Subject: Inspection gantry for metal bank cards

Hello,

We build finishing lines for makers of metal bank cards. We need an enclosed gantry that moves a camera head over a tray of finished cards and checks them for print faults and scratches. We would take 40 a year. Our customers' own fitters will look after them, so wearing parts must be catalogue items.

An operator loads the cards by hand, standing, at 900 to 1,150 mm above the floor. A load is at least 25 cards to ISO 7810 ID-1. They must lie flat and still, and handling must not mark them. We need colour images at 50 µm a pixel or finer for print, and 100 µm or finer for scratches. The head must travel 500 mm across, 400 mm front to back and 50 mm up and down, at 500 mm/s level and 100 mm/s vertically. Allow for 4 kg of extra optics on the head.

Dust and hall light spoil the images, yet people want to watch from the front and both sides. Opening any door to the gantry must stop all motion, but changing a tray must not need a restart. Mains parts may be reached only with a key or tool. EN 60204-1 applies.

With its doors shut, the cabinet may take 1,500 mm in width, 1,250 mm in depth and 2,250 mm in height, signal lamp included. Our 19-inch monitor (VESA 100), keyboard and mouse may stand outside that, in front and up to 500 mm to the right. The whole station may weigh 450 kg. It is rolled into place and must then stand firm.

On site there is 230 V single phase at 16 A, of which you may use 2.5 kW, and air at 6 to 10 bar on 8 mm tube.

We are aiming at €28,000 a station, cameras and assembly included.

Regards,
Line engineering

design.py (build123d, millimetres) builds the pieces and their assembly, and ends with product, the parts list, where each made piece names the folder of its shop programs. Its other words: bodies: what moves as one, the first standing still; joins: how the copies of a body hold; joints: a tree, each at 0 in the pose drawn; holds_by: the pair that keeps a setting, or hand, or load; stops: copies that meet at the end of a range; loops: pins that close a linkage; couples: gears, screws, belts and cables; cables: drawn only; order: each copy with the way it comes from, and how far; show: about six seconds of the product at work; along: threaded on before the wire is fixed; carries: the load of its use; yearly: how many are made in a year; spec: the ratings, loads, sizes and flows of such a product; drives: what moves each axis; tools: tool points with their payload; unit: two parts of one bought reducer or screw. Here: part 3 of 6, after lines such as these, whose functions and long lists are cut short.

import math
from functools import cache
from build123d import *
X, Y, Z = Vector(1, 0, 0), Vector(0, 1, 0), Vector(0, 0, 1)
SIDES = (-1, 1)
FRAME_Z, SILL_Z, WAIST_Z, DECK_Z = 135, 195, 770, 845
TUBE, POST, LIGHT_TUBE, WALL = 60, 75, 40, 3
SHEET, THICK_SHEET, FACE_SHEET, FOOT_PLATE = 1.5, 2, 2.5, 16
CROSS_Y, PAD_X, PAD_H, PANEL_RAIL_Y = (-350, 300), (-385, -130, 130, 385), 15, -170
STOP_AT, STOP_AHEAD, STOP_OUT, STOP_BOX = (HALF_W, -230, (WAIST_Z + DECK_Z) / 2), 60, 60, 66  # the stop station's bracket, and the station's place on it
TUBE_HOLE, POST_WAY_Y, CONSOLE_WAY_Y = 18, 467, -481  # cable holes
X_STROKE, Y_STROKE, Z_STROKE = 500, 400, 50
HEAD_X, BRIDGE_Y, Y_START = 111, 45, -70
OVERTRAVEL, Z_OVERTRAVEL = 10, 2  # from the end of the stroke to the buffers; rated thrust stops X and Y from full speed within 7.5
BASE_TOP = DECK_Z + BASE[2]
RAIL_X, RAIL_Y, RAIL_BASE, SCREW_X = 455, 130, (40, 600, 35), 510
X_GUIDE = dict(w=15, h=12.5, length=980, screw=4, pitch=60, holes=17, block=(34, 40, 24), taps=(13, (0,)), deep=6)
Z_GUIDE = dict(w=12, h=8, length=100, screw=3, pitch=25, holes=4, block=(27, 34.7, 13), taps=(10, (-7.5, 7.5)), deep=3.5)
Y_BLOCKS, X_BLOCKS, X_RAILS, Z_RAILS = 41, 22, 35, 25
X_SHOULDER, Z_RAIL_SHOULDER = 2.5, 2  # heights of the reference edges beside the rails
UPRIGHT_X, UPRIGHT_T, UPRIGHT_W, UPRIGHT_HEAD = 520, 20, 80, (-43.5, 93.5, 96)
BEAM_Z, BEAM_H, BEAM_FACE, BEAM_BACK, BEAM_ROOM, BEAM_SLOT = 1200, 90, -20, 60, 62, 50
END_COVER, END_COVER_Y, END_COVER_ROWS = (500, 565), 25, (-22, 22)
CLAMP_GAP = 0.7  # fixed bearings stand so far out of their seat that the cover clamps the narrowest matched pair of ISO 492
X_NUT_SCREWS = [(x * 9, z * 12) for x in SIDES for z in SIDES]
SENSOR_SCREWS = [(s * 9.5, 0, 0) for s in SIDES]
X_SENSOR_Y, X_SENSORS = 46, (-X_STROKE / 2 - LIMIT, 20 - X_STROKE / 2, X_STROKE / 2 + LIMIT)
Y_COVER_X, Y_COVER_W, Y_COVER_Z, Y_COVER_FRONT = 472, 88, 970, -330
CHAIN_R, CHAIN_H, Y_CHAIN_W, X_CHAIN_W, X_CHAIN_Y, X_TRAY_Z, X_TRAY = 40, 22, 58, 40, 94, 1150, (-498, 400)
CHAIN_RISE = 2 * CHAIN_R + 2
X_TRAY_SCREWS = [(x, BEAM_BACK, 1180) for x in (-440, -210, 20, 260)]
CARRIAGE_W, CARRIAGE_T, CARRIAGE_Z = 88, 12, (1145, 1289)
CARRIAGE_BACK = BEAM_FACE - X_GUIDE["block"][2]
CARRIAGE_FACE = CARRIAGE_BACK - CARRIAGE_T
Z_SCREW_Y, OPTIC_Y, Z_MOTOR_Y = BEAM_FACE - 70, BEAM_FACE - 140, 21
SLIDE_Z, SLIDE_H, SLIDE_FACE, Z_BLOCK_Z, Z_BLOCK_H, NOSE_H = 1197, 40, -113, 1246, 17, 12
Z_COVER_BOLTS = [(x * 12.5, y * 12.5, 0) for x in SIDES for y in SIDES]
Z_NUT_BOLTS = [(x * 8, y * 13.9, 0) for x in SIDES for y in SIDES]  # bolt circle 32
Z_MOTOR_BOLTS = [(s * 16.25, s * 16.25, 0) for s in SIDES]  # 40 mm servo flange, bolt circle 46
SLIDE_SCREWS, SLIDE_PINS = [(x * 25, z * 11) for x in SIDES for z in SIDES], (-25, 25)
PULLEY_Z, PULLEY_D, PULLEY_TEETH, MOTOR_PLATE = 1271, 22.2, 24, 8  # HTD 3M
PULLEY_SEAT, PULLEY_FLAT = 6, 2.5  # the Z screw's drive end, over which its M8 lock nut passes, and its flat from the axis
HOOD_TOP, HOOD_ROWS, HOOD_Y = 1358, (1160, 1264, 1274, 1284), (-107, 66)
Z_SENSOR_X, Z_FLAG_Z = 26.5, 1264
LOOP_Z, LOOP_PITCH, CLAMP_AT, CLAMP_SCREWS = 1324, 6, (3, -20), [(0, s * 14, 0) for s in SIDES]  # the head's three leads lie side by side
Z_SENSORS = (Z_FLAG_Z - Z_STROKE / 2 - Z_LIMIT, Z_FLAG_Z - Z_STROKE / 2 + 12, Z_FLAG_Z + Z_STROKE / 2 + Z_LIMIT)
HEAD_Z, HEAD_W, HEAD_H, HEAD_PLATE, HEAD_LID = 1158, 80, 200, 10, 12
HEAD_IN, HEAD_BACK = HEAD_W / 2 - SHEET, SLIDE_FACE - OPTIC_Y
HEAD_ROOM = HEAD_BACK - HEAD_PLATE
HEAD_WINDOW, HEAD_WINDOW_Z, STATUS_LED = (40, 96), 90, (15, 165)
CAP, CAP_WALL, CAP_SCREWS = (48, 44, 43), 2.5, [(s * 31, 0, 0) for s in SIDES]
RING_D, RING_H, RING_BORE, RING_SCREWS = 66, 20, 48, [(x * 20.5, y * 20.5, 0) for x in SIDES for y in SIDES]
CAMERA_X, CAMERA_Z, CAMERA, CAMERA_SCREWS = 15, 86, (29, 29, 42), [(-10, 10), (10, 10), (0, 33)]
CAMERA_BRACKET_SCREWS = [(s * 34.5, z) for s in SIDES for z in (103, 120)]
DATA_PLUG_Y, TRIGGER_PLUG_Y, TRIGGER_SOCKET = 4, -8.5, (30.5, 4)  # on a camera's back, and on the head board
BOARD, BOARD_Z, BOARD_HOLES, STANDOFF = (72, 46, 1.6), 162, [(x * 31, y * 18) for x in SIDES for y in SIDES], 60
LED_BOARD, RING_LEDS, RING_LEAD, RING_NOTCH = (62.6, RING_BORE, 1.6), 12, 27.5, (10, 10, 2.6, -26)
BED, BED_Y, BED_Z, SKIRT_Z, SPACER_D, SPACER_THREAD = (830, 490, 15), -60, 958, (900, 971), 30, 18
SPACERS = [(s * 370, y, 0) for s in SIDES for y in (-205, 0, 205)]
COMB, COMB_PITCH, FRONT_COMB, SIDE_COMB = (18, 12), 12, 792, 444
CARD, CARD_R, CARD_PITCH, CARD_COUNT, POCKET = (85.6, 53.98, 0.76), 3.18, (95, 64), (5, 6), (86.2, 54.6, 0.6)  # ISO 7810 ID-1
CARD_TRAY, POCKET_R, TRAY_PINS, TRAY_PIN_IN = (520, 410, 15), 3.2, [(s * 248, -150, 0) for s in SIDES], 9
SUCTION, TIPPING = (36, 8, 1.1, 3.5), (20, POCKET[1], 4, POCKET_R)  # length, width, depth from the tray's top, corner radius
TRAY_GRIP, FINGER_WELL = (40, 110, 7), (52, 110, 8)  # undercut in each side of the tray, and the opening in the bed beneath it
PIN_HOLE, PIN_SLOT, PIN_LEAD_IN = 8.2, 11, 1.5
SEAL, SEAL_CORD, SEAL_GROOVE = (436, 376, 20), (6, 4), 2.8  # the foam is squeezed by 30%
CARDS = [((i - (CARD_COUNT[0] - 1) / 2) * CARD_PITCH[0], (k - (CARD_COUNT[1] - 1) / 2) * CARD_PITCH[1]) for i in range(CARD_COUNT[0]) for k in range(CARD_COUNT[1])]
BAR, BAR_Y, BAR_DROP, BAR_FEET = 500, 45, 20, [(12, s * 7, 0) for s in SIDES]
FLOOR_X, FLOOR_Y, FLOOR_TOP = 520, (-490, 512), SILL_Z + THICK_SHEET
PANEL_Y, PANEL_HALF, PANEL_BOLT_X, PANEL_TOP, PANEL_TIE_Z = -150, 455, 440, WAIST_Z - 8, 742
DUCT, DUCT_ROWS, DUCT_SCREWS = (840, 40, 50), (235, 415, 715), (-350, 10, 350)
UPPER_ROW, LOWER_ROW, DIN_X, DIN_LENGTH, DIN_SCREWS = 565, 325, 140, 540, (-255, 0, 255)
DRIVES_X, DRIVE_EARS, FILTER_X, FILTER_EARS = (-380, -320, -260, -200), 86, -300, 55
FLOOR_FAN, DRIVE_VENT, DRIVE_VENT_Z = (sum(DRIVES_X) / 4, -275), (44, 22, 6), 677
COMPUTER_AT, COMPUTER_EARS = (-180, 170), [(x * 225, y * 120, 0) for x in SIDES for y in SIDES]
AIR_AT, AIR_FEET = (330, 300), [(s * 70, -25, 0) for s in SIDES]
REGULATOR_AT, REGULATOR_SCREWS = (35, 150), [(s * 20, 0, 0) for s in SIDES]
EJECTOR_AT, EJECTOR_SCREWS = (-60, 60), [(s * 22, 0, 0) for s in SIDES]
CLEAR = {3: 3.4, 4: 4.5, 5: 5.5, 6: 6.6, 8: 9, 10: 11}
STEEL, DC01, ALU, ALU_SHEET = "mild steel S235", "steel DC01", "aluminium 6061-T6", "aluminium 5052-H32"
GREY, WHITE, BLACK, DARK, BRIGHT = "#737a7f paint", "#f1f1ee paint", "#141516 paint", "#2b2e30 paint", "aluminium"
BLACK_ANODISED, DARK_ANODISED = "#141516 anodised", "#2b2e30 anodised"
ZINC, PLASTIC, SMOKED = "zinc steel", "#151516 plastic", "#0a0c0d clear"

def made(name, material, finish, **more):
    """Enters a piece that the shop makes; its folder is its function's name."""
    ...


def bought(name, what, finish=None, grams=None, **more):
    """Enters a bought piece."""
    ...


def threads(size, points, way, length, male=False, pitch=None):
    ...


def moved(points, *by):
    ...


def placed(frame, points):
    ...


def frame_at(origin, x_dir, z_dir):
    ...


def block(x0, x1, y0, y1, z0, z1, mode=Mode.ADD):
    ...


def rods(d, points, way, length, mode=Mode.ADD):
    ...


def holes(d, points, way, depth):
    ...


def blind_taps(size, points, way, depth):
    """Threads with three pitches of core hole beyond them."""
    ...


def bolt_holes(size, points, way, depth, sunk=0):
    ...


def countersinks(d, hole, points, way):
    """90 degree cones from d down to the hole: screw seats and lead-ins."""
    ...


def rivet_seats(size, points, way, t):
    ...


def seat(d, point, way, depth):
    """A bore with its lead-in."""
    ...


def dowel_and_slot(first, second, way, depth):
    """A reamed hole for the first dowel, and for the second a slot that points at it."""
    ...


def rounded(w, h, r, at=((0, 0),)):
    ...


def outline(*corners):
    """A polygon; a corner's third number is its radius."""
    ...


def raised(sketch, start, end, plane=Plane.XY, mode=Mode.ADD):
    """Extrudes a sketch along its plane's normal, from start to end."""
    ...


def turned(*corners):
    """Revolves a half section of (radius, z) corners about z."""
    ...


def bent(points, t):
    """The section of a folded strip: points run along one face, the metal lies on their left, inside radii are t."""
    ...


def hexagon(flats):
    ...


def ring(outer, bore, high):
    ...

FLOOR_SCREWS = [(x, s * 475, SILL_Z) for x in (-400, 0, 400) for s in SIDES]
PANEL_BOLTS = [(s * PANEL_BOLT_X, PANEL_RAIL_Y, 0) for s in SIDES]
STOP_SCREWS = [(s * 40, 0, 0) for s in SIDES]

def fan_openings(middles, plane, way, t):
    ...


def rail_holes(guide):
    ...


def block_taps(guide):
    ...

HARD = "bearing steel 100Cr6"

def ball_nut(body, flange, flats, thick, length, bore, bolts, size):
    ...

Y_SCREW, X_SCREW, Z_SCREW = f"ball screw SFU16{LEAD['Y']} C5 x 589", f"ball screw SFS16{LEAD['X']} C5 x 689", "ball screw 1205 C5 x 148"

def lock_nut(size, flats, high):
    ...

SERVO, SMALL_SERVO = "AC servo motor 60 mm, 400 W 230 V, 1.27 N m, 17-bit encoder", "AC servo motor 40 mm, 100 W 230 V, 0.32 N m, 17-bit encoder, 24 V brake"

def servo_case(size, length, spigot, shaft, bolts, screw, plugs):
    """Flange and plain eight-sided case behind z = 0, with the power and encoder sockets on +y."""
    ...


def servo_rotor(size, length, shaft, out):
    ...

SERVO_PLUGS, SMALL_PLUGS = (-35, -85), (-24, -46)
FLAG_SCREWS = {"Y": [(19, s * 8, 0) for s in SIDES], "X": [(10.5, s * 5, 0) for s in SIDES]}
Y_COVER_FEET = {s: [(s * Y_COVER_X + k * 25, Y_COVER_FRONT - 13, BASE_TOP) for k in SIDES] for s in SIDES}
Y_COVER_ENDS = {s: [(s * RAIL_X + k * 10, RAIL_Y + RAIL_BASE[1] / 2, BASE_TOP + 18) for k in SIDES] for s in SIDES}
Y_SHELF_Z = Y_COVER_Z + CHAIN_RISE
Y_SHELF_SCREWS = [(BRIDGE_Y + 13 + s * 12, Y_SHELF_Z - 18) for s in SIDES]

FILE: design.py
END_COVER_W, END_COVER_IN = (UPRIGHT_HEAD[1] - UPRIGHT_HEAD[0]) / 2 + SHEET, END_COVER[1] - UPRIGHT_X - UPRIGHT_T / 2
END_COVER_TOP = UPRIGHT_HEAD[2] / 2 + SHEET


@made("End cover", DC01, BLACK)
def make_end_cover():
    w, h, deep = END_COVER_W, END_COVER_TOP, END_COVER[1] - END_COVER[0]
    with BuildPart() as p:
        raised(bent([(w, -deep), (w, 0), (-w, 0), (-w, -deep)], SHEET), SHEET - h, h - 2 * SHEET, Plane.XZ.rotated((0, 0, 180)))
        raised(bent([(h, -deep), (h, 0), (0, 0)], SHEET), 2 * SHEET - w, w - 2 * SHEET, Plane.YZ)
        bolt_holes(4, [(-w, y, -END_COVER_IN) for y in END_COVER_ROWS], X, 2 * w)
        bolt_holes(4, [(0, h, -END_COVER_IN)], -Y, SHEET)
    return p.part


Y_ANCHOR = Y_START + Y_STROKE / 2
X_ANCHOR = 5


def anchor_screws(width):
    return [(0, s * (width / 2 + 4.5), 0) for s in SIDES]

def y_cover(side):
    """Shields rail and screw; the saddle passes under it, and the right one carries the chain. Its top is z = 0."""
    t, w, rear, foot = THICK_SHEET, Y_COVER_W / 2, RAIL_Y + RAIL_BASE[1] / 2 + THICK_SHEET, BASE_TOP - Y_COVER_Z
    with BuildPart() as p:
        raised(bent([(rear, foot + 8), (rear, 0), (Y_COVER_FRONT, 0), (Y_COVER_FRONT, foot + t), (Y_COVER_FRONT - 22, foot + t)], t), 2 * t - w, w - 2 * t, Plane.YZ)
        raised(bent([(w, -19), (w, 0), (-w, 0), (-w, -19)], t), 2 * t - rear, -Y_COVER_FRONT - 2 * t, Plane.XZ)
        bolt_holes(5, moved(Y_COVER_FEET[side], -side * Y_COVER_X, 0, -Y_COVER_Z), Z, t)
        bolt_holes(5, moved(Y_COVER_ENDS[side], -side * Y_COVER_X, 0, -Y_COVER_Z), Y, t)
        if side > 0:
            bolt_holes(4, [(y, Y_ANCHOR, 0) for _, y, _ in anchor_screws(Y_CHAIN_W)], -Z, t)
    return p.part


@made("Left Y cover", DC01, BLACK)
def make_left_y_cover():
    return y_cover(-1)


@made("Right Y cover", DC01, BLACK)
def make_right_y_cover():
    return y_cover(1)


LINK_SCREWS = [(14, s * 9, 0) for s in SIDES]


def chain_lower(stroke, ahead):
    return (stroke / 2 + OVERTRAVEL + 1 - ahead) / 2


def chain(width, stroke, ahead):
    """A cable chain whose moving end stands so far ahead of its anchor at the origin; the loop lies toward -x."""
    lower = chain_lower(stroke, ahead)
    axis, half = 2 + CHAIN_H / 2 + CHAIN_R, width / 2
    stations = [Location((x, 0, axis - CHAIN_R)) for x in range(-10, -int(lower), -20)] + [Location((ahead - x, 0, axis + CHAIN_R)) for x in range(10, int(lower + ahead), 20)]
    stations += [Location((-lower, 0, axis), (0, a, 0)) * Location((0, 0, -CHAIN_R)) for a in range(15, 180, 30)]
    with BuildPart() as p:
        for grow, across, mode in ((CHAIN_H / 2, half, Mode.ADD), (CHAIN_H / 2 - 4, half - 3, Mode.SUBTRACT)):
            a, b = CHAIN_R + grow, CHAIN_R - grow
            with BuildSketch(Plane.XZ):
                with BuildLine():
                    Polyline((-lower, axis - a), (0, axis - a), (0, axis - b), (-lower, axis - b))
                    ThreePointArc((-lower, axis - b), (-lower - b, axis), (-lower, axis + b))
                    Polyline((-lower, axis + b), (ahead + 26, axis + b), (ahead + 26, axis + a), (-lower, axis + a))
                    ThreePointArc((-lower, axis + a), (-lower - a, axis), (-lower, axis - a))
                make_face()
            extrude(amount=across, both=True, mode=mode)
        with Locations(*stations):
            Box(11, width - 6, CHAIN_H + 4, mode=Mode.SUBTRACT)
        block(ahead - 16, ahead + 26, 3 - half, half - 3, CHAIN_RISE + 4, CHAIN_RISE + CHAIN_H, Mode.SUBTRACT)
        seats = moved(LINK_SCREWS, ahead, 0, CHAIN_RISE + 4)
        bolt_holes(4, seats, -Z, 4)
        countersinks(9, CLEAR[4], seats, -Z)
    return p.part


def chain_anchor(width):
    with BuildPart() as p:
        block(-14, 14, -width / 2 - 9, width / 2 + 9, 0, 12)
        block(-14, 14, -width / 2 - 0.3, width / 2 + 0.3, 2, 12, Mode.SUBTRACT)
        holes(4, anchor_screws(width), Z, 12)
    return p.part


Y_CHAIN, X_CHAIN = "nylon cable chain 14 x 52, radius 40, with dividers and strain-relief end brackets", "nylon cable chain 14 x 34, radius 40, with dividers and strain-relief end brackets"


@bought("Y chain", Y_CHAIN, PLASTIC, 210, material="PA6-GF30")
def make_y_chain():
    return chain(Y_CHAIN_W, Y_STROKE, BRIDGE_Y - Y_ANCHOR)


@bought("Y chain anchor", Y_CHAIN, PLASTIC, 15, material="PA6-GF30", threads=threads(4, anchor_screws(Y_CHAIN_W), Z, 12))
def make_y_chain_anchor():
    return chain_anchor(Y_CHAIN_W)


@bought("X chain", X_CHAIN, PLASTIC, 190, material="PA6-GF30")
def make_x_chain():
    return chain(X_CHAIN_W, X_STROKE, HEAD_X)


@bought("X chain anchor", X_CHAIN, PLASTIC, 12, material="PA6-GF30", threads=threads(4, anchor_screws(X_CHAIN_W), Z, 12))
def make_x_chain_anchor():
    return chain_anchor(X_CHAIN_W)


@made("Y chain bracket", DC01, BLACK)
def make_y_chain_bracket():
    """Its origin is under the chain's end, on the upright's inner face."""
    t = THICK_SHEET
    with BuildPart() as p:
        raised(bent([(0, -28), (0, 0), (Y_COVER_X - UPRIGHT_X - 24, 0)], t), -34, 8, Plane.XZ)
        bolt_holes(5, [(0, y - BRIDGE_Y, z - Y_SHELF_Z) for y, z in Y_SHELF_SCREWS], -X, t)
        bolt_holes(4, [(Y_COVER_X - UPRIGHT_X + y, x, 0) for x, y, _ in LINK_SCREWS], -Z, t)
    return p.part


@made("X chain tray", ALU_SHEET, BLACK)
def make_x_chain_tray():
    """Its origin is on its floor, at the beam's back."""
    t = THICK_SHEET
    with BuildPart() as p:
        raised(bent([(0, 38), (0, -t), (69, -t), (69, 14)], t), *X_TRAY, Plane.YZ)
        bolt_holes(5, moved(X_TRAY_SCREWS, 0, -BEAM_BACK, -X_TRAY_Z), Y, t)
        bolt_holes(4, moved(anchor_screws(X_CHAIN_W), X_ANCHOR, X_CHAIN_Y - BEAM_BACK), -Z, t)
    return p.part


# ======================================================================== Carriage and Z axis

CARRIAGE_BLOCK_SCREWS = [(s * X_BLOCKS, 0, k * X_RAILS + y) for s in SIDES for k in SIDES for _, y, _ in block_taps(X_GUIDE)]
CARRIAGE_NUT_SCREWS = [(z, 0, x) for x, z in X_NUT_SCREWS]
Z_BLOCK_SCREWS = [(s * 10, Z_BLOCK_H / 2) for s in SIDES]
HORN_SCREWS, BRACKET_FEET = [(s * 26, CARRIAGE_FACE + CARRIAGE_T / 2, 0) for s in SIDES], [(s * 17, 57, 0) for s in SIDES]
Z_FLAG = frame_at((Z_SENSOR_X, CARRIAGE_FACE, Z_FLAG_Z), X, -Y)
X_FLAG = frame_at((0, X_SENSOR_Y, CARRIAGE_Z[1]), Y, -Z)
MOTOR_Z = CARRIAGE_Z[1] + MOTOR_PLATE
X_SHELF_Z = X_TRAY_Z + CHAIN_RISE
Z_BEARING_W, Z_SHOULDER = 7, Z_BLOCK_Z + 3
NOSE_Y = SLIDE_FACE - HEAD_PLATE / 2 - Z_SCREW_Y


@made("Carriage", ALU, BLACK_ANODISED)
def make_carriage():
    """Its origin is on its face, at the height of the X screw; the belt passes between its horns."""
    w, low, top = CARRIAGE_W / 2, CARRIAGE_Z[0] - BEAM_Z, CARRIAGE_Z[1] - BEAM_Z
    with BuildPart() as p:
        raised(outline((-w, low), (w, low), (w, top), (17, top), (17, top - 20, 6.5), (-17, top - 20, 6.5), (-17, top), (-w, top)), -CARRIAGE_T, 0, Plane.XZ)
        for s in SIDES:  # reference edges of the Z rails
            block(s * (Z_RAILS + Z_GUIDE["w"] / 2), s * w, -Z_RAIL_SHOULDER, 0, low, Z_BLOCK_Z - BEAM_Z)
        bolt_holes(4, CARRIAGE_BLOCK_SCREWS, Y, CARRIAGE_T, 5.5)
        bolt_holes(5, CARRIAGE_NUT_SCREWS, Y, CARRIAGE_T, 5.5)
        bolt_holes(5, [(x, CARRIAGE_T, Z_BLOCK_Z - BEAM_Z + z) for x, z in Z_BLOCK_SCREWS], -Y, CARRIAGE_T, 5.5)
        holes(3, [(s * Z_RAILS, 0, SLIDE_Z - BEAM_Z + x) for s in SIDES for x, _, _ in rail_holes(Z_GUIDE)], Y, CARRIAGE_T)
        holes(3, moved(placed(Z_FLAG, FLAG_SCREWS["X"]), 0, -CARRIAGE_FACE, -BEAM_Z), Y, CARRIAGE_T)
        blind_taps(5, moved(HORN_SCREWS, 0, -CARRIAGE_FACE, top), -Z, 10)
        for s in SIDES:
            blind_taps(3, [(s * w, CARRIAGE_T / 2, z - BEAM_Z) for z in HOOD_ROWS], -s * X, 6)
    return p.part


@made("Z bearing block", ALU, BLACK_ANODISED)
def make_z_bearing_block():
    """Hangs the Z screw; its nose stands in a window of the head plate and ends the stroke."""
    back, top = CARRIAGE_FACE - Z_SCREW_Y, Z_BLOCK_H - CLAMP_GAP
    with BuildPart() as p:
        raised(outline((18, back), (-18, back), (-18, -16.5, 2), (-7, -16.5, 4.5), (-7, NOSE_Y - 4.5, 3), (7, NOSE_Y - 4.5, 3), (7, -16.5, 4.5), (18, -16.5, 2)), 0, top)
        block(-18, 18, NOSE_Y - 5, -21.5, NOSE_H, Z_BLOCK_H, Mode.SUBTRACT)
        seat(22, (0, 0, top), -Z, 2 * Z_BEARING_W - CLAMP_GAP)
        Hole(8.5)
        blind_taps(3, moved(Z_COVER_BOLTS, 0, 0, top), -Z, 8)
        blind_taps(5, [(x, back, z) for x, z in Z_BLOCK_SCREWS], -Y, 11)
    return p.part


@made("Z bearing cover", "stainless steel 304", "steel")
def make_z_bearing_cover():
    with BuildPart() as p:
        raised(rounded(35, 35, 3), 0, 3)
        Hole(8.5)
        bolt_holes(3, Z_COVER_BOLTS, Z, 3)
    return p.part


@bought("Z inner ring", "angular contact ball bearing 708, 8 x 22 x 7, matched for light preload", "steel", 4, material=HARD)
def make_z_inner_ring():
    return ring(14.8, 8, Z_BEARING_W)


@bought("Z outer ring", "angular contact ball bearing 708, 8 x 22 x 7, matched for light preload", "steel", 8, material=HARD)
def make_z_outer_ring():
    return ring(22, 15, Z_BEARING_W)


@bought("Z bearing nut", "bearing lock nut M8 x 0.75", "blackened steel", 5, material="steel C45", threads=threads(8, [(0, 0, 0)], Z, 6.5, pitch=0.75))
def make_z_bearing_nut():
    return lock_nut(8, 12, 6.5)


@bought("Z screw", Z_SCREW, "chrome", 100, material=HARD, threads=threads(8, [(0, 0, 12)], Z, 10, True, 0.75))
def make_z_screw():
    r, step = PULLEY_SEAT / 2, PULLEY_Z - Z_SHOULDER
    with BuildPart() as p:
        turned((0, -110), (5.5, -110), (6, -109.5), (6, 0), (4, 0), (4, step), (r, step), (r, 37.5), (r - 0.5, 38), (0, 38))
        block(PULLEY_FLAT, 5, -4, 4, step, 38, Mode.SUBTRACT)
    return p.part


@bought("Z nut", Z_SCREW, "steel", 105, material=HARD)
def make_z_nut():
    return ball_nut(24, 40, 30, 8, 35, 12, Z_NUT_BOLTS, 4)


@bought("Z pad", "FOOT 8x3")
def make_z_pad():
    with BuildPart() as p:
        turned((0, 0), (4, 0), (3.35, -3), (0, -3))
    return p.part


def pulley(bore):
    with BuildPart() as p:
        rods(PULLEY_D, [(0, 0, 6.5)], Z, 9.5)
        with Locations((0, 0, 11.25)), PolarLocations(PULLEY_D / 2 - 0.3, PULLEY_TEETH):
            Cylinder(0.9, 9.5, mode=Mode.SUBTRACT)
        rods(27, [(0, 0, 5.5), (0, 0, 16)], Z, 1)
        rods(18, [(0, 0, 0)], Z, 5.5)
        Hole(bore / 2)
        holes(3, [(0, 0, 3)], X, 9)
    return p.part


@bought("Pulley", "timing pulley HTD 3M, 24 teeth, 9 wide, bore 8", BRIGHT, 14, material=ALU, threads=threads(3, [(4, 0, 3)], X, 5))
def make_pulley():
    return pulley(8)


@bought("Driven pulley", f"timing pulley HTD 3M, 24 teeth, 9 wide, bore {PULLEY_SEAT}", BRIGHT, 15, material=ALU, threads=threads(3, [(PULLEY_SEAT / 2, 0, 3)], X, 9 - PULLEY_SEAT / 2))
def make_driven_pulley():
    return pulley(PULLEY_SEAT)


@bought("Belt", "timing belt HTD 294-3M-9", "black rubber", 6, material="rubber CR")
def make_belt():
    """Its teeth are left off"""
    span = Z_MOTOR_Y - Z_SCREW_Y
    with BuildPart() as p:
        with BuildSketch(), Locations((0, span / 2)):
            SlotCenterToCenter(span, PULLEY_D + 2.4, rotation=90)
            SlotCenterToCenter(span, PULLEY_D, rotation=90, mode=Mode.SUBTRACT)
        extrude(amount=9)
    return p.part


@bought("Z servo case", SMALL_SERVO, BLACK, 520, material=ALU)
def make_z_servo_case():
    return servo_case(40, 96, 30, 8, Z_MOTOR_BOLTS, 4, SMALL_PLUGS)


@bought("Z servo rotor", SMALL_SERVO, "steel", 120, material="steel C45")
def make_z_servo_rotor():
    return servo_rotor(40, 96, 8, 25)


Z_MOTOR = frame_at((0, Z_MOTOR_Y, MOTOR_Z), -X, -Z)


@made("Motor plate", ALU, BLACK_ANODISED)
def make_motor_plate():
    """Reaches back over the beam; its slots tension the belt."""
    with BuildPart() as p:
        raised(rounded(CARRIAGE_W - 1, 128, 4, [(0, 2)]), 0, MOTOR_PLATE)
        seat(30, (0, Z_MOTOR_Y, MOTOR_PLATE), -Z, MOTOR_PLATE)
        with BuildSketch(), Locations(*HORN_SCREWS):
            SlotOverall(11, 5.5, rotation=90)
        extrude(amount=MOTOR_PLATE, mode=Mode.SUBTRACT)
        holes(4, moved(placed(Z_MOTOR, Z_MOTOR_BOLTS), 0, 0, -MOTOR_Z) + BRACKET_FEET, Z, MOTOR_PLATE)
        holes(3, moved(placed(X_FLAG, FLAG_SCREWS["X"]), 0, 0, -CARRIAGE_Z[1]) + moved(CLAMP_SCREWS, *CLAMP_AT), Z, MOTOR_PLATE)
    return p.part


CLAMP_H = LOOP_Z - MOTOR_Z + 6


@bought("Lead clamp", "split nylon cable clamp for three 5 mm leads", PLASTIC, 12, material="PA6")
def make_lead_clamp():
    """Its halves are drawn as one"""
    with BuildPart() as p:
        raised(rounded(12, 36, 2), 0, CLAMP_H)
        holes(5, [(-6, k * LOOP_PITCH, LOOP_Z - MOTOR_Z) for k in (-1, 0, 1)], X, 12)
        bolt_holes(3, CLAMP_SCREWS, Z, CLAMP_H)
    return p.part


@made("X chain bracket", DC01, BLACK)
def make_x_chain_bracket():
    """Its origin is on top of the motor plate."""
    t, shelf = THICK_SHEET, X_SHELF_Z - MOTOR_Z
    with BuildPart() as p:
        raised(bent([(49, 0), (68, 0), (68, shelf - t), (X_CHAIN_Y + 18, shelf - t)], t), -24, 24, Plane.YZ)
        bolt_holes(4, BRACKET_FEET, Z, t)
        bolt_holes(4, moved(LINK_SCREWS, X_ANCHOR, X_CHAIN_Y, shelf), -Z, t)
    return p.part


def hood(side):
    """Half of the cover over the Z drive; its top is z = 0, and the motor stands out of it."""
    w = CARRIAGE_W / 2 + SHEET
    with BuildPart() as p:
        low = CARRIAGE_Z[0] + 5 - HOOD_TOP
        raised(bent([(w, low), (w, 0), (0.25, 0)], SHEET), -HOOD_Y[1], -HOOD_Y[0], Plane.XZ)
        block(-w, w, CARRIAGE_BACK + 2, HOOD_Y[1], low, BEAM_Z + BEAM_H / 2 + 14 - HOOD_TOP, Mode.SUBTRACT)
        raised(rounded(44, 48, 3, [(0, Z_MOTOR_Y)]), -SHEET, 0, mode=Mode.SUBTRACT)
        bolt_holes(3, [(-w, CARRIAGE_FACE + CARRIAGE_T / 2, z - HOOD_TOP) for z in HOOD_ROWS], X, 2 * w)
        if side < 0:
            mirror(about=Plane.YZ, mode=Mode.REPLACE)
    return p.part


@made("Left hood", ALU_SHEET, BLACK)
def make_left_hood():
    return hood(-1)


@made("Right hood", ALU_SHEET, BLACK)
def make_right_hood():
    return hood(1)


SLIDE_SUNK = 7  # leaves 3 of the screws in the blocks
SLIDE_BLOCK_SCREWS = [(s * Z_RAILS + y, SLIDE_FACE - Z_SCREW_Y, x) for s in SIDES for x, y, _ in block_taps(Z_GUIDE)]


@made("Z slide", ALU, BLACK_ANODISED)
def make_z_slide():
    """Joins both Z blocks, the nut and the head."""
    front, back = SLIDE_FACE - Z_SCREW_Y, CARRIAGE_FACE - Z_GUIDE["block"][2] - Z_SCREW_Y
    with BuildPart() as p:
        block(-40, 40, front, back, -SLIDE_H / 2, SLIDE_H / 2)
        seat(24, (0, 0, -SLIDE_H / 2), Z, SLIDE_H)
        blind_taps(4, moved(Z_NUT_BOLTS, 0, 0, -SLIDE_H / 2), Z, 10)
        bolt_holes(3, SLIDE_BLOCK_SCREWS, Y, back - front, SLIDE_SUNK)
        blind_taps(5, [(x, front, z) for x, z in SLIDE_SCREWS], Y, 12)
        holes(6, [(x, front, 0) for x in SLIDE_PINS], Y, 10)
    return p.part


# ======================================================================== Head

LID_SCREWS = [(s * 25, HEAD_LID / 2) for s in SIDES]
COVER_Y, COVER_ROWS, COVER_IN = 22, (7.5, HEAD_H - 7.5), 3
CAMERA_BACK = CAMERA[1] / 2
CAMERA_SUNK = 8  # leaves 3.5 of the screws in the cameras
STOP_WINDOW = (18, NOSE_H + 6 + Z_STROKE + 2 * Z_OVERTRAVEL, Z_BLOCK_Z + NOSE_H / 2 - HEAD_Z)
CABLE_WINDOW, SENSOR_LEAD_X = (44, 22, LOOP_Z - HEAD_Z), 13
SENSOR_SEATS = [frame_at((Z_SENSOR_X, HEAD_BACK, z - HEAD_Z), X, Y) for z in Z_SENSORS]


@made("Head plate", ALU, BLACK_ANODISED)
def make_head_plate():
    with BuildPart() as p:
        block(-HEAD_IN - 1.5, HEAD_IN + 1.5, HEAD_ROOM, HEAD_BACK, 0, HEAD_H)
        for w, h, z in (STOP_WINDOW, CABLE_WINDOW):
            raised(rounded(w, h, 4.5, [(0, z)]), -HEAD_BACK, -HEAD_ROOM, Plane.XZ, Mode.SUBTRACT)
        bolt_holes(5, [(x, HEAD_ROOM, SLIDE_Z - HEAD_Z + z) for x, z in SLIDE_SCREWS], Y, HEAD_PLATE, 5.5)
        dowel_and_slot(*[(x, HEAD_ROOM, SLIDE_Z - HEAD_Z) for x in SLIDE_PINS], Y, HEAD_PLATE)
        bolt_holes(4, [(x, HEAD_ROOM, base + z) for x, z in LID_SCREWS for base in (0, HEAD_H - HEAD_LID)], Y, HEAD_PLATE)
        holes(3, [(x, HEAD_ROOM, z) for x, z in CAMERA_BRACKET_SCREWS] + [(x, HEAD_ROOM, BOARD_Z + z) for x, z in BOARD_HOLES], Y, HEAD_PLATE)
        holes(3, [q for f in SENSOR_SEATS for q in placed(f, SENSOR_SCREWS)], -Y, HEAD_PLATE)
    return p.part


@bought("Head grommet", "split strain-relief grommet 44 x 22 for four leads", "black rubber", 12, material="rubber")
def make_head_grommet():
    w, h, _ = CABLE_WINDOW
    with BuildPart() as p:
        raised(rounded(w + 4, h + 4, 6.5), 0, 2)
        raised(rounded(w, h, 4.5), -HEAD_PLATE, 0)
        raised(rounded(w + 1.6, h + 1.6, 5.3), -HEAD_PLATE - 1.5, -HEAD_PLATE)
        with Locations(*[(k * LOOP_PITCH, 0) for k in (-1, 0, 1)]):
            Hole(2.5)
        with Locations((-SENSOR_LEAD_X, 0)):
            Hole(1.75)
    return p.part


def head_lid(row):
    raised(outline((-HEAD_IN, -HEAD_IN, 2), (HEAD_IN, -HEAD_IN, 2), (HEAD_IN, HEAD_ROOM), (-HEAD_IN, HEAD_ROOM)), 0, HEAD_LID)
    blind_taps(4, [(x, HEAD_ROOM, z) for x, z in LID_SCREWS], -Y, 8)
    for s in SIDES:
        blind_taps(3, [(s * HEAD_IN, COVER_Y, row)], -s * X, 6)


@made("Head floor", ALU, BRIGHT)
def make_head_floor():
    with BuildPart() as p:
        head_lid(COVER_ROWS[0])
        raised(rounded(64, 32, 15), 0, HEAD_LID, mode=Mode.SUBTRACT)  # for both lenses
        bolt_holes(3, RING_SCREWS, Z, HEAD_LID)
        holes(RING_NOTCH[0] + 1, [(0, -RING_LEAD, 0)], Z, HEAD_LID)  # for the ring light's plug
    return p.part


FAN_FEET = [(x * 12, y * 12, 0) for x in SIDES for y in SIDES]


@made("Head top", ALU, BRIGHT)
def make_head_top():
    with BuildPart() as p:
        head_lid(COVER_ROWS[1] - HEAD_H + HEAD_LID)
        Hole(13)  # air for the cameras
        holes(3, FAN_FEET + CAP_SCREWS, Z, HEAD_LID)
    return p.part


@bought("Head fan", "axial fan 30 x 10, 24 V 1 W", PLASTIC, 9, material="PBT-GF30")
def make_head_fan():
    with BuildPart() as p:
        raised(rounded(30, 30, 3), 0, 10)
        Hole(14)
        rods(14, [(0, 0, 0)], Z, 9)
        with Locations((0, 0, 1)), PolarLocations(10.5, 4):
            Box(8.5, 2, 2)
        with Locations((0, 0, 6)), PolarLocations(9.5, 7):
            Box(7, 5, 0.8, rotation=(35, 0, 0))
        bolt_holes(3, FAN_FEET, Z, 10)
    return p.part


@made("Head cap", "PA12", "#4a5057 paint")
def make_head_cap():
    """Guards the fan, and lets its air out to the rear."""
    w, d, h = CAP
    with BuildPart() as p:
        raised(rounded(w, d, 2), 0, h)
        chamfer(p.edges().group_by(Axis.Z)[-1], 0.8)
        raised(rounded(w + 24, 14, 4), 0, CAP_WALL)
        raised(rounded(w - 2 * CAP_WALL, d - 2 * CAP_WALL, 1), 0, h - CAP_WALL, mode=Mode.SUBTRACT)
        raised(rounded(4, h - 14, 1.5, [(7 * k, h / 2) for k in range(-2, 3)]), -d / 2, 0, Plane.XZ, Mode.SUBTRACT)
        bolt_holes(3, CAP_SCREWS, Z, CAP_WALL)
    return p.part


@made("Head cover", ALU_SHEET, "#3a3f45 paint")
def make_head_cover():
    w = HEAD_W / 2
    with BuildPart() as p:
        raised(bent([(-w, HEAD_ROOM - 0.3), (-w, -w), (w, -w), (w, HEAD_ROOM - 0.3)], SHEET), COVER_IN, HEAD_H - COVER_IN)
        raised(rounded(HEAD_WINDOW[0] + 9, HEAD_WINDOW[1] + 9, 2, [(0, HEAD_WINDOW_Z)]), HEAD_IN, w, Plane.XZ, Mode.SUBTRACT)
        holes(6.2, [(STATUS_LED[0], -w, STATUS_LED[1])], Y, SHEET)
        bolt_holes(3, [(-w, COVER_Y, z) for z in COVER_ROWS], X, HEAD_W)
    return p.part


@made("Head face plate", ALU_SHEET, "#aeb6bc paint")
def make_head_face_plate():
    with BuildPart() as p:
        raised(rounded(HEAD_W - 6, 148, 2, [(0, 79 - HEAD_WINDOW_Z)]), 0, THICK_SHEET)
        raised(rounded(*HEAD_WINDOW, 2), 0, THICK_SHEET, mode=Mode.SUBTRACT)
    return p.part


@made("Head pane", "acrylic", "clear")
def make_head_pane():
    with BuildPart() as p:
        raised(rounded(HEAD_WINDOW[0] + 8, HEAD_WINDOW[1] + 8, 2), -2, 0)
    return p.part


LAMP_AT, LAMP_SPACER, LAMP_LEGS = (-STATUS_LED[0], STATUS_LED[1] - BOARD_Z, 0), 12, [(s * 1.27, 0, 0) for s in SIDES]  # on the head board


@bought("Status lamp", "red LED 5 mm, 2 V 20 mA, on a 12 mm spacer", "#e0301e plastic", 0.5)
def make_status_lamp():
    """Stands on the head board and looks through a hole in the cover, which comes off without it."""
    foot = LAMP_SPACER
    with BuildPart() as p:
        turned((0, 0), (2.5, 0), (2.5, foot), (2.9, foot), (2.9, foot + 1), (2.5, foot + 1), (2.5, foot + 8.6, 2.4), (0, foot + 8.6))
        rods(0.6, LAMP_LEGS, -Z, BOARD[2] + 1.5)
    return p.part


@made("Camera bracket", ALU, BLACK_ANODISED)
def make_camera_bracket():
    with BuildPart() as p:
        block(0.5 - HEAD_IN, HEAD_IN - 0.5, CAMERA_BACK, HEAD_ROOM, 4, CAMERA[2] - 2)
        bolt_holes(3, [(s * CAMERA_X + x, HEAD_ROOM, z) for s in SIDES for x, z in CAMERA_SCREWS], -Y, HEAD_ROOM - CAMERA_BACK, CAMERA_SUNK)
        bolt_holes(3, [(x, HEAD_ROOM, z - CAMERA_Z) for x, z in CAMERA_BRACKET_SCREWS], -Y, HEAD_ROOM - CAMERA_BACK)
    return p.part


CAMERA_THREADS = threads(3, [(x, CAMERA_BACK, z) for x, z in CAMERA_SCREWS], -Y, 4.5) + threads(25.4, [(0, 0, 0)], Z, 5, pitch=0.794)  # C-mount


def camera():
    with BuildPart() as p:
        raised(rounded(*CAMERA[:2], 2), 0, CAMERA[2])
        block(-7, 7, DATA_PLUG_Y - 6, DATA_PLUG_Y + 6, CAMERA[2], CAMERA[2] + 8)  # RJ45 plug, power over Ethernet
        rods(9, [(0, TRIGGER_PLUG_Y, CAMERA[2])], Z, 8)  # plug of the isolated trigger input
        holes(25.4, [(0, 0, 0)], Z, 5)
        holes(3, [(x, CAMERA_BACK, z) for x, z in CAMERA_SCREWS], -Y, 4.5)
    return p.part


@bought("Colour camera", "GigE colour camera 12 MP, 1.85 um pixels, C-mount, 24 V trigger input, PoE 3 W", "#d9a916 paint", 85, material=ALU, threads=CAMERA_THREADS)
def make_colour_camera():
    return camera()


@bought("Mono camera", "GigE monochrome camera 2 MP, 3.45 um pixels, C-mount, 24 V trigger input, PoE 3 W", DARK, 80, material=ALU, threads=CAMERA_THREADS)
def make_mono_camera():
    return camera()


# With the pupil 193 over a card the cameras resolve 43 and 80 um. Each is triggered as the card's middle passes 10 beyond the ring's axis;
# its rays to the card's corners then cross the diffuser within radius 23.8 of 26, and the throat within 21.5 of 24
@bought("Lens", "C-mount machine vision lens 8 mm, 29.5 x 51.5, with locking screws", BLACK, 80, material=ALU, threads=threads(25.4, [(0, 0, 0)], Z, 4, True, 0.794))
def make_lens():
    with BuildPart() as p:
        turned((0, 4), (12.7, 4), (12.7, 0), (14, 0), (14, -8), (14.75, -8), (14.75, -18), (13.5, -18), (13.5, -24), (14.75, -24), (14.75, -38), (13.5, -38),
               (13.5, -44), (14.75, -45), (14.75, -51.5), (12, -51.5), (9, -48.5), (0, -49.5))
    return p.part


RING_FLANGE, RING_WALL = 7, 1.5


@made("Ring housing", ALU, BRIGHT)
def make_ring_housing():
    r, inside = RING_D / 2, RING_D / 2 - RING_WALL
    with BuildPart() as p:
        turned((RING_BORE / 2, 0), (r, 0), (r, -RING_H), (inside, -RING_H), (inside, -RING_FLANGE), (RING_BORE / 2, -RING_FLANGE))
        holes(3, RING_SCREWS, -Z, RING_FLANGE)
        raised(rounded(*RING_NOTCH[:3], [(0, RING_NOTCH[3])]), -RING_FLANGE, 0, mode=Mode.SUBTRACT)  # for the JST PH socket on the board's back
    return p.part


@made("Ring board", "FR4", "white plastic")
def make_ring_board():  # twelve white LEDs in two strings
    return ring(*LED_BOARD)


@made("Ring diffuser", "acrylic", "white plastic")
def make_ring_diffuser():
    return ring(RING_D + 1, RING_BORE + 4, 3)


@made("Head board", "FR4", "green plastic")
def make_head_board():  # strobes the ring, triggers the cameras and gathers the Z sensors
    with BuildPart() as p:
        raised(rounded(*BOARD[:2], 0), 0, BOARD[2])
        holes(3.2, [(x, y, 0) for x, y in BOARD_HOLES], Z, BOARD[2])
        holes(0.9, moved(LAMP_LEGS, *LAMP_AT), Z, BOARD[2])
    return p.part


@bought("Board pillar", "brass pillar M3 x 60, male and female", "brass", 11, material="brass C360", threads=threads(3, [(0, 0, 0)], -Z, 6, True) + threads(3, [(0, 0, STANDOFF)], -Z, 8))
def make_board_pillar():
    with BuildPart() as p:
        raised(hexagon(5), 0, STANDOFF)
        rods(3, [(0, 0, 0)], -Z, 6)
        holes(3, [(0, 0, STANDOFF)], -Z, 8)
    return p.part


# ======================================================================== Bed

SKIRT_ROW = BED[2] / 2
SKIRT_FRONT = [(s * x, -BED[1] / 2, SKIRT_ROW) for s in SIDES for x in (378, 398)]
SKIRT_SIDES = {s: [(s * BED[0] / 2, y, SKIRT_ROW) for y in (-100, 160)] for s in SIDES}
FRONT_COMB_AT = Location((0, -BED[1] / 2, BED[2]))
SIDE_COMBS_AT = [Location((s * BED[0] / 2, 0, BED[2]), (0, 0, s * 90)) for s in SIDES]


def comb_screws(length):
    return [(k * (length / 2 - 40), 12, 0) for k in (-1, 0, 1)]


def seal_band():
    w, d, r = SEAL
    with BuildSketch() as sketch:
        for s, mode in ((1, Mode.ADD), (-1, Mode.SUBTRACT)):
            RectangleRounded(w + s * SEAL_CORD[0], d + s * SEAL_CORD[0], r + s * SEAL_CORD[0] / 2, mode=mode)
    return sketch.sketch


@bought("Tray seal", "closed-cell EPDM foam cord 6 x 4, joined to a ring", "black rubber", 8, material="foam")
def make_tray_seal():  # drawn free; the vacuum pulls the tray down on it
    with BuildPart() as p:
        raised(seal_band(), 0, SEAL_CORD[1])
    return p.part


@made("Bed plate", ALU, DARK_ANODISED)
def make_bed_plate():
    with BuildPart() as p:
        raised(rounded(*BED[:2], 2), 0, BED[2])
        bolt_holes(8, moved(SPACERS, 0, 0, BED[2]), -Z, BED[2], 9)
        holes(8, moved(TRAY_PINS, 0, 0, BED[2]), -Z, TRAY_PIN_IN)
        raised(seal_band(), BED[2] - SEAL_GROOVE, BED[2], mode=Mode.SUBTRACT)
        Hole(3)  # vacuum port, M6
        combs = placed(FRONT_COMB_AT, comb_screws(FRONT_COMB)) + [q for f in SIDE_COMBS_AT for q in placed(f, comb_screws(SIDE_COMB))]
        holes(4, combs, -Z, BED[2])
        raised(rounded(*FINGER_WELL, [(s * (CARD_TRAY[0] / 2 + 8), 0) for s in SIDES]), 0, BED[2], mode=Mode.SUBTRACT)
        blind_taps(4, SKIRT_FRONT, Y, 9)
        for s in SIDES:
            blind_taps(4, SKIRT_SIDES[s], -s * X, 9)
    return p.part


@made("Bed spacer", ALU, BLACK_ANODISED)
def make_bed_spacer():
    r, h = SPACER_D / 2, BED_Z - BASE_TOP
    with BuildPart() as p:
        turned((0, 0), (r - 1, 0), (r, 1), (r, h - 1), (r - 1, h), (0, h))
        blind_taps(8, [(0, 0, 0)], Z, SPACER_THREAD)
        blind_taps(8, [(0, 0, h)], -Z, SPACER_THREAD)
    return p.part


@made("Bed skirt", DC01, "#3a3d40 paint")
def make_bed_skirt():
    w, d = BED[0] / 2 + SHEET, BED[1] / 2 + SHEET
    with BuildPart() as p:
        raised(bent([(-w, d - SHEET), (-w, -d), (w, -d), (w, d - SHEET)], SHEET), SKIRT_Z[0] - BED_Z, SKIRT_Z[1] - BED_Z)
        bolt_holes(4, SKIRT_FRONT, -Y, SHEET)
        for s in SIDES:
            bolt_holes(4, SKIRT_SIDES[s], s * X, SHEET)
    return p.part


def comb(length):
    """A notched edge strip; its teeth are rounded, as hands pass over them."""
    w, h = COMB
    with BuildPart() as p:
        raised(bent([(0, h / 2), (0, 0), (w, 0)], 1), -length / 2, length / 2, Plane.YZ)
        with BuildSketch(Plane.XZ), Locations((0, 0.625 * h)), GridLocations(COMB_PITCH, 0, length // COMB_PITCH, 1):
            RectangleRounded(COMB_PITCH / 2, 0.75 * h, 2.5)
        extrude(amount=-1)
        bolt_holes(4, comb_screws(length), Z, 1)
    return p.part


@made("Front comb", "stainless steel 304", "steel")
def make_front_comb():
    return comb(FRONT_COMB)


@made("Side comb", "stainless steel 304", "steel")
def make_side_comb():
    return comb(SIDE_COMB)

@made("Card tray", "acetal (POM)", "#e9ecef plastic")
def make_card_tray():
    """Thirty pockets; channels underneath lead the vacuum from the middle through a jet to a groove under each card.
    A card tips up when its right end is pressed into the recess there; the tray is lifted by the undercuts in its sides."""
    w, d, h = CARD_TRAY
    rows, reach = sorted({y for _, y in CARDS}), max(CARDS)
    with BuildPart() as p:
        raised(rounded(w, d, 8), 0, h)
        raised(rounded(*POCKET[:2], POCKET_R, CARDS), h - POCKET[2], h, mode=Mode.SUBTRACT)
        with BuildSketch():
            with Locations(*[(0, y) for y in rows]):
                SlotCenterToCenter(2 * reach[0], 8)
            SlotCenterToCenter(2 * reach[1], 8, rotation=90)
        extrude(amount=3, mode=Mode.SUBTRACT)
        for (length, width, deep, r), shift in ((SUCTION, 0), (TIPPING, (POCKET[0] - TIPPING[0]) / 2)):
            raised(rounded(length, width, r, [(x + shift, y) for x, y in CARDS]), h - deep, h, mode=Mode.SUBTRACT)
        holes(1.2, [(x, y, 0) for x, y in CARDS], Z, h)
        raised(rounded(*TRAY_GRIP[:2], 8, [(s * w / 2, 0) for s in SIDES]), 0, TRAY_GRIP[2], mode=Mode.SUBTRACT)
        holes(PIN_HOLE, TRAY_PINS[:1], Z, h)
        countersinks(PIN_HOLE + 2 * PIN_LEAD_IN, PIN_HOLE, TRAY_PINS[:1], Z)
        raised(rounded(PIN_SLOT, PIN_HOLE, 4, TRAY_PINS[1:]), 0, h, mode=Mode.SUBTRACT)  # a slot, as acetal grows more than the bed
        chamfer(p.faces().sort_by(Axis.Z)[0].inner_wires().sort_by(Axis.X)[-1].edges(), PIN_LEAD_IN)
    return p.part


@bought("Card", "metal bank card ISO 7810 ID-1", "#c9cdd1 paint", 22, material="stainless steel 304", prop=True)
def make_card():
    with BuildPart() as p:
        raised(rounded(*CARD[:2], CARD_R), 0, CARD[2])
    return p.part


@bought("Vacuum fitting", "push-in fitting M6 for 6 mm tube", "brass", 8, material="brass C360", threads=threads(6, [(0, 0, 0)], -Z, 7, True))
def make_vacuum_fitting():
    with BuildPart() as p:
        raised(hexagon(12), 0, 18)
        rods(6, [(0, 0, 0)], -Z, 7)
        Hole(1.75)
        holes(6, [(0, 0, 18)], -Z, 13)
    return p.part


@bought("Light bar", "LED bar light 500, 24 V 12 W", BLACK, 330, material=ALU, threads=[t for s in SIDES for t in threads(4, [(s * BAR / 2, 0, 0)], -s * X, 10)])
def make_light_bar():
    with BuildPart() as p:
        raised(rounded(18, 18, 3), -BAR / 2, BAR / 2, Plane.YZ)
        block(8 - BAR / 2, BAR / 2 - 8, -9, -8, -5, 5, Mode.SUBTRACT)
        for s in SIDES:
            holes(4, [(s * BAR / 2, 0, 0)], -s * X, 10)
    return p.part


@made("Light bracket", DC01, BLACK)
def make_light_bracket():  # the bar is tilted and then clamped by its end screws
    with BuildPart() as p:
        raised(bent([(0, BAR_DROP + 8), (0, 0), (19, 0)], SHEET), -13, 13, Plane.XZ)
        bolt_holes(4, BAR_FEET, Z, SHEET)
        bolt_holes(4, [(0, 0, BAR_DROP)], X, SHEET)
    return p.part



GALVANISED = "galvanised steel DX51D"
PANEL = frame_at((0, PANEL_Y, 0), X, -Y)  # x to the right, y up, z out of the backplate
DRIVE_SCREWS = [(x, UPPER_ROW + s * DRIVE_EARS, 0) for x in DRIVES_X for s in SIDES]
FILTER_SCREWS = [(FILTER_X, LOWER_ROW + s * FILTER_EARS, 0) for s in SIDES]
RAIL_SCREWS = [(DIN_X + x, row, 0) for x in DIN_SCREWS for row in (LOWER_ROW, UPPER_ROW)]
TRUNK_SCREWS = [(x, row, 0) for x in DUCT_SCREWS for row in DUCT_ROWS]
EARTH_AT = (-400, LOWER_ROW, 0)
TIE_SCREWS = [(s * PANEL_BOLT_X, PANEL_TIE_Z, 0) for s in SIDES]
PANEL_NUTS, FLOOR_NUTS = DRIVE_SCREWS + FILTER_SCREWS + RAIL_SCREWS + TRUNK_SCREWS + TIE_SCREWS, moved(COMPUTER_EARS, *COMPUTER_AT) + moved(AIR_FEET, *AIR_AT)
DIN_H = 7.5


@made("Floor pan", GALVANISED, ZINC)
def make_floor_pan():
    t = THICK_SHEET
    with BuildPart() as p:
        raised(bent([(-FLOOR_X, 30), (-FLOOR_X, 0), (FLOOR_X, 0), (FLOOR_X, 30)], t), -FLOOR_Y[1], -FLOOR_Y[0], Plane.XZ)
        bolt_holes(5, moved(FLOOR_SCREWS, 0, 0, -SILL_Z) + PANEL_BOLTS, Z, t)
        rivet_seats(4, moved(FLOOR_NUTS, 0, 0, t), -Z, t)
        fan_openings([(*FLOOR_FAN, 0)], Plane.XY, Z, t)
    return p.part


@made("Backplate", GALVANISED, ZINC)
def make_backplate():
    """Its face is z = 0, and y is the height over the floor. It stands on the floor pan and ends short of the frame; the drives' warm air leaves by its vents."""
    t, lip = THICK_SHEET, PANEL_Y - PANEL_RAIL_Y
    with BuildPart() as p:
        raised(bent([(FLOOR_TOP, lip + 14), (FLOOR_TOP, -t), (PANEL_TOP - t, -t), (PANEL_TOP - t, -20)], t), -PANEL_HALF, PANEL_HALF, Plane.YZ)
        bolt_holes(5, [(x, FLOOR_TOP, lip) for x, _, _ in PANEL_BOLTS], Y, t)
        raised(rounded(*DRIVE_VENT, [(x, DRIVE_VENT_Z) for x in DRIVES_X]), -t, 0, mode=Mode.SUBTRACT)
        rivet_seats(4, PANEL_NUTS, -Z, t)
        bolt_holes(5, [EARTH_AT], -Z, t)
    return p.part


@made("Backplate tie", GALVANISED, ZINC)
def make_backplate_tie():
    """Holds the backplate's top; its slots take the welded frame's tolerance. Its origin is under the rail, on the backplate's face."""
    t, lip, drop = THICK_SHEET, PANEL_Y - PANEL_RAIL_Y, WAIST_Z - PANEL_TIE_Z
    with BuildPart() as p:
        raised(bent([(0, -drop - 14), (0, 0), (-lip - 14, 0)], t), -14, 14, Plane.YZ)
        raised(rounded(CLEAR[4], 12, 2, [(0, -drop)]), 0, t, Plane.XZ, Mode.SUBTRACT)
        raised(rounded(CLEAR[5], 10, 2.5, [(0, -lip)]), -t, 0, mode=Mode.SUBTRACT)
    return p.part


@bought("Wire duct", "slotted wiring duct 40 x 50 x 840", "#8b9094 plastic", 330, material="PVC")
def make_wire_duct():
    """Its snap-on lid is left off"""
    length, w, h = DUCT
    with BuildPart() as p:
        block(-length / 2, length / 2, -w / 2, w / 2, 0, h)
        block(-length / 2, length / 2, 1.5 - w / 2, w / 2 - 1.5, 2, h, Mode.SUBTRACT)
        with Locations((0, 0, h)), GridLocations(20, 0, length // 20 - 1, 1):
            Box(10, w, 2 * (h - 8), mode=Mode.SUBTRACT)
        bolt_holes(4, [(x, 0, 0) for x in DUCT_SCREWS], Z, 2)
    return p.part


@bought("DIN rail", "top-hat rail EN 60715 35 x 7.5 x 540", ZINC, 180, material=GALVANISED)
def make_din_rail():
    half = [(13.5, 0), (13.5, DIN_H - 1), (17.5, DIN_H - 1), (17.5, DIN_H), (12.5, DIN_H), (12.5, 1)]
    with BuildPart() as p:
        raised(outline(*half, *[(-y, z) for y, z in half[::-1]]), -DIN_LENGTH / 2, DIN_LENGTH / 2, Plane.YZ)
        bolt_holes(4, [(x, 0, 0) for x in DIN_SCREWS], Z, 1)
    return p.part


def rail_module(w, h, deep, poles):
    """A unit with sprung catches for the top-hat rail, a raised nose and a row of terminals above and below."""
    with BuildPart() as p:
        block(-w / 2, w / 2, -h / 2, h / 2, DIN_H, 0.75 * deep)
        block(-w / 2, w / 2, -0.28 * h, 0.28 * h, DIN_H, deep)
        for s in SIDES:
            raised(outline((s * 17.55, DIN_H), (s * 17.55, DIN_H - 1.05), (s * 17, DIN_H - 1.05), (s * 17.55, 2), (s * 18.7, 2), (s * 18.7, DIN_H)), -min(w / 2, 6), min(w / 2, 6), Plane.YZ)
        holes(3.6, [((k + 0.5) * w / poles - w / 2, s * 0.39 * h, 0.75 * deep) for k in range(poles) for s in SIDES], -Z, 5)
    return p.part


MODULES = {  # width, height, depth, poles; places along its rail
    "Breaker": ((36, 82, 72, 2), LOWER_ROW, (-100,)),
    "Leakage breaker": ((36, 82, 72, 2), LOWER_ROW, (-60,)),
    "Contactor": ((45, 78, 92, 4), LOWER_ROW, (0, 60)),
    "Safety relay": ((22.5, 100, 118, 3), LOWER_ROW, (120,)),
    "Brake relay": ((16, 80, 75, 2), LOWER_ROW, (160,)),
    "Door relay": ((22.5, 100, 118, 3), LOWER_ROW, (200,)),
    "Terminal row": ((148, 60, 50, 24), LOWER_ROW, (300,)),
    "Motion controller": ((150, 100, 80, 20), UPPER_ROW, (-40,)),
    "Strobe controller": ((45, 100, 95, 6), UPPER_ROW, (100,)),
    "Ethernet switch": ((45, 115, 85, 3), UPPER_ROW, (200,)),
    "Power supply": ((40, 125, 120, 4), UPPER_ROW, (330,)),
}


@bought("Breaker", "circuit breaker 2 pole C16, 230 V", "#e8e8e4 plastic", 240, material="PC-ABS V0")
def make_breaker():
    return rail_module(*MODULES["Breaker"][0])


@bought("Leakage breaker", "residual current breaker 2 pole 25 A 30 mA, type B", "#e8e8e4 plastic", 220, material="PC-ABS V0")
def make_leakage_breaker():
    return rail_module(*MODULES["Leakage breaker"][0])


@bought("Contactor", "contactor 18 A, coil 24 V 2.4 W", "#55595d plastic", 480, material="PC-ABS V0")
def make_contactor():
    return rail_module(*MODULES["Contactor"][0])


@bought("Safety relay", "two-channel safety relay with manual reset, 24 V 2 W", "#f0c419 plastic", 190, material="PC-ABS V0")
def make_safety_relay():
    return rail_module(*MODULES["Safety relay"][0])


@bought("Door relay", "two-channel safety relay for four coded door switches, automatic reset, 24 V 2 W", "#f0c419 plastic", 190, material="PC-ABS V0")
def make_door_relay():
    return rail_module(*MODULES["Door relay"][0])


@bought("Brake relay", "relay 24 V 6 A with socket and diode", "#2f5fa8 plastic", 60, material="PC-ABS V0")
def make_brake_relay():
    return rail_module(*MODULES["Brake relay"][0])


@bought("Terminal row", "row of 24 terminals 2.5 mm2 with fuses and earth", "#9aa0a4 plastic", 260, material="PC-ABS V0")
def make_terminal_row():
    return rail_module(*MODULES["Terminal row"][0])


@bought("Motion controller", "four-axis EtherCAT motion controller with 32 inputs and outputs, 24 V 8 W", "#2b2e30 plastic", 520, material="PC-ABS V0")
def make_motion_controller():
    return rail_module(*MODULES["Motion controller"][0])


@bought("Strobe controller", "LED strobe controller with trigger input, 24 V", "#2b2e30 plastic", 300, material="PC-ABS V0")
def make_strobe_controller():
    return rail_module(*MODULES["Strobe controller"][0])


@bought("Ethernet switch", "five-port gigabit PoE switch, 24 V 12 W", "#35506e plastic", 380, material="PC-ABS V0")
def make_ethernet_switch():
    return rail_module(*MODULES["Ethernet switch"][0])


@bought("Power supply", "power supply 230 V to 24 V 5 A, 120 W, fused", "#2a8c9c plastic", 600, material="PC-ABS V0")
def make_power_supply():
    return rail_module(*MODULES["Power supply"][0])


def eared_box(w, h, deep, ears):
    block(-w / 2, w / 2, -h / 2, h / 2, 0, deep)
    raised(rounded(w, 2 * ears + 12, 3), 0, 3)
    bolt_holes(4, [(0, s * ears, 0) for s in SIDES], Z, 3)


def servo_drive():
    with BuildPart() as p:
        eared_box(40, 160, 135, DRIVE_EARS)
        for y, h in ((-45, 46), (5, 22), (35, 22)):  # power, encoder and bus sockets
            block(-8, 8, y - h / 2, y + h / 2, 135, 147)
        with Locations((20, 0, 0)), Locations(*[(0, 0, z) for z in range(14, 80, 10)]):
            Box(16, 160, 6, mode=Mode.SUBTRACT)
    return p.part


@bought("Servo drive", "EtherCAT servo drive 400 W, 230 V, 2.8 A, 10 A peak, two-channel safe torque off, dynamic brake", PLASTIC, 900, material="PC-ABS V0")
def make_servo_drive():
    return servo_drive()


@bought("Z servo drive", "EtherCAT servo drive 100 W, 230 V, 1.6 A, 5 A peak, two-channel safe torque off, dynamic brake", PLASTIC, 800, material="PC-ABS V0")
def make_z_servo_drive():
    return servo_drive()


@bought("Mains filter", "mains filter 230 V 16 A", "steel", 420, material=DC01)
def make_mains_filter():
    with BuildPart() as p:
        eared_box(56, 94, 44, FILTER_EARS)
    return p.part


@bought("Earth lug", "ring terminal M5 for 2.5 mm2", "brass", 2, material="copper")
def make_earth_lug():
    with BuildPart() as p:
        raised(rounded(10, 22, 4, [(0, -6)]), 0, 1)
        Hole(2.65)
        rods(6, [(0, -9, 3)], -Y, 10)
    return p.part


@bought("Computer", "industrial computer, 230 V 300 W", "#202224 paint", 11500, material=DC01)
def make_computer():
    with BuildPart() as p:
        raised(rounded(430, 400, 4), 0, 177)
        raised(rounded(470, 280, 4), 0, 2)
        bolt_holes(4, COMPUTER_EARS, Z, 2)
        with Locations((-60, 200, 90)), GridLocations(14, 0, 16, 1):
            Box(6, 6, 120, mode=Mode.SUBTRACT)
    return p.part


REGULATOR_SEAT, EJECTOR_SEAT = (frame_at((x, 0, z), -X, Y) for x, z in (REGULATOR_AT, EJECTOR_AT))
AIR_NUTS = placed(REGULATOR_SEAT, REGULATOR_SCREWS) + placed(EJECTOR_SEAT, EJECTOR_SCREWS)


@made("Air bracket", GALVANISED, ZINC)
def make_air_bracket():
    t = THICK_SHEET
    with BuildPart() as p:
        raised(bent([(-45, 0), (0, 0), (0, 200)], t), -110, 110, Plane.YZ)
        bolt_holes(4, AIR_FEET, Z, t)
        rivet_seats(4, AIR_NUTS, -Y, t)
    return p.part


@bought("Air regulator", "air set G1/4, 10 bar: shut-off valve, filter-regulator and pressure switch", "#c9ccce paint", 620, material="aluminium A380")
def make_air_regulator():
    with BuildPart() as p:
        block(-28, 28, -8, 8, 0, 3)
        block(-12, 12, -8, 8, 3, 20)
        block(-55, 55, -55, -15, 12, 52)
        block(-12, 12, -16, -7, 12, 20)
        rods(36, [(0, -55, 34)], -Y, 70)
        rods(26, [(0, -15, 36), (-40, -15, 36)], Y, 10)
        rods(36, [(0, -35, 52)], Z, 14)
        bolt_holes(4, REGULATOR_SCREWS, Z, 3)
    return p.part


@bought("Ejector", "vacuum ejector, 1.5 nozzle, with 24 V 1 W solenoid valve and silencer", "#2f5fa8 plastic", 180, material="PBT-GF30")
def make_ejector():
    with BuildPart() as p:
        block(-28, 28, -8, 8, 0, 3)
        block(-14, 14, -30, 30, 0, 44)
        rods(16, [(0, -30, 28)], -Y, 22)
        bolt_holes(4, EJECTOR_SCREWS, Z, 3)
    return p.part


def bulkhead(bore):
    with BuildPart() as p:
        raised(hexagon(22), 0, 5)
        turned((0, -12), (8, -12), (8, 5), (10, 5), (10, 24, 4), (0, 24))
        Hole(bore / 2)
    return p.part


BULKHEAD_THREAD = threads(16, [(0, 0, 0)], -Z, 12, True, 1.5)


@bought("Mains gland", "cable gland M16 x 1.5 with strain relief", PLASTIC, 9, material="PA6", threads=BULKHEAD_THREAD)
def make_mains_gland():
    return bulkhead(10)


@bought("Air inlet", "bulkhead push-in union M16 x 1.5 for 8 mm tube, 10 bar", "brass", 40, material="brass C360", threads=BULKHEAD_THREAD)
def make_air_inlet():
    return bulkhead(8.2)


@bought("Panel nut", "lock nut M16 x 1.5", "steel", 8, material="brass C360", threads=threads(16, [(0, 0, 0)], Z, 5, pitch=1.5))
def make_panel_nut():
    return lock_nut(16, 22, 5)


@bought("Isolator knob", "padlockable isolator knob, 22 mm, with locating key", "#d8261c plastic", 60, material="PA6", threads=threads(22, [(0, 0, 0)], -Z, 12, True, 1.5))
def make_isolator_knob():
    with BuildPart() as p:
        raised(rounded(64, 64, 6), 0, 6)
        rods(48, [(0, 0, 6)], Z, 8)
        raised(rounded(12, 54, 4), 14, 32)
        rods(22, [(0, 0, 0)], -Z, 12)
        block(-1.5, 1.5, 0, 12.8, -1.4, 0)  # its key keeps the isolator from turning in the panel
    return p.part


@bought("Isolator switch", "load switch 2 pole, 230 V 20 A", PLASTIC, 140, material="PA6 V0", threads=threads(22, [(0, 0, 0)], -Z, 14, pitch=1.5))
def make_isolator_switch():
    """It latches on the knob's keyed bush behind a ring nut; both are drawn as one"""
    with BuildPart() as p:
        raised(rounded(48, 60, 4), -60, 0)
        holes(22, [(0, 0, 0)], -Z, 14)
    return p.part


STATION = "emergency stop station, 2 NC, with reset button, 24 V"


@made("Stop bracket", STEEL, GREY)
def make_stop_bracket():
    """Turns the station toward the operator; x runs to the rear along the waist rail, z out of it."""
    with BuildPart() as p:
        raised(bent([(-STOP_AHEAD, STOP_OUT + 50), (-STOP_AHEAD, 0), (52, 0)], WALL), -STOP_BOX / 2, STOP_BOX / 2, Plane.XZ)
        bolt_holes(4, STOP_SCREWS, Z, WALL)
        holes(TUBE_HOLE, [(0, 0, 0)], Z, WALL)
        bolt_holes(4, [(-STOP_AHEAD, 0, STOP_OUT + x) for x, _, _ in STOP_SCREWS], X, WALL)
        holes(TUBE_HOLE, [(-STOP_AHEAD, 0, STOP_OUT)], X, WALL)
    return p.part
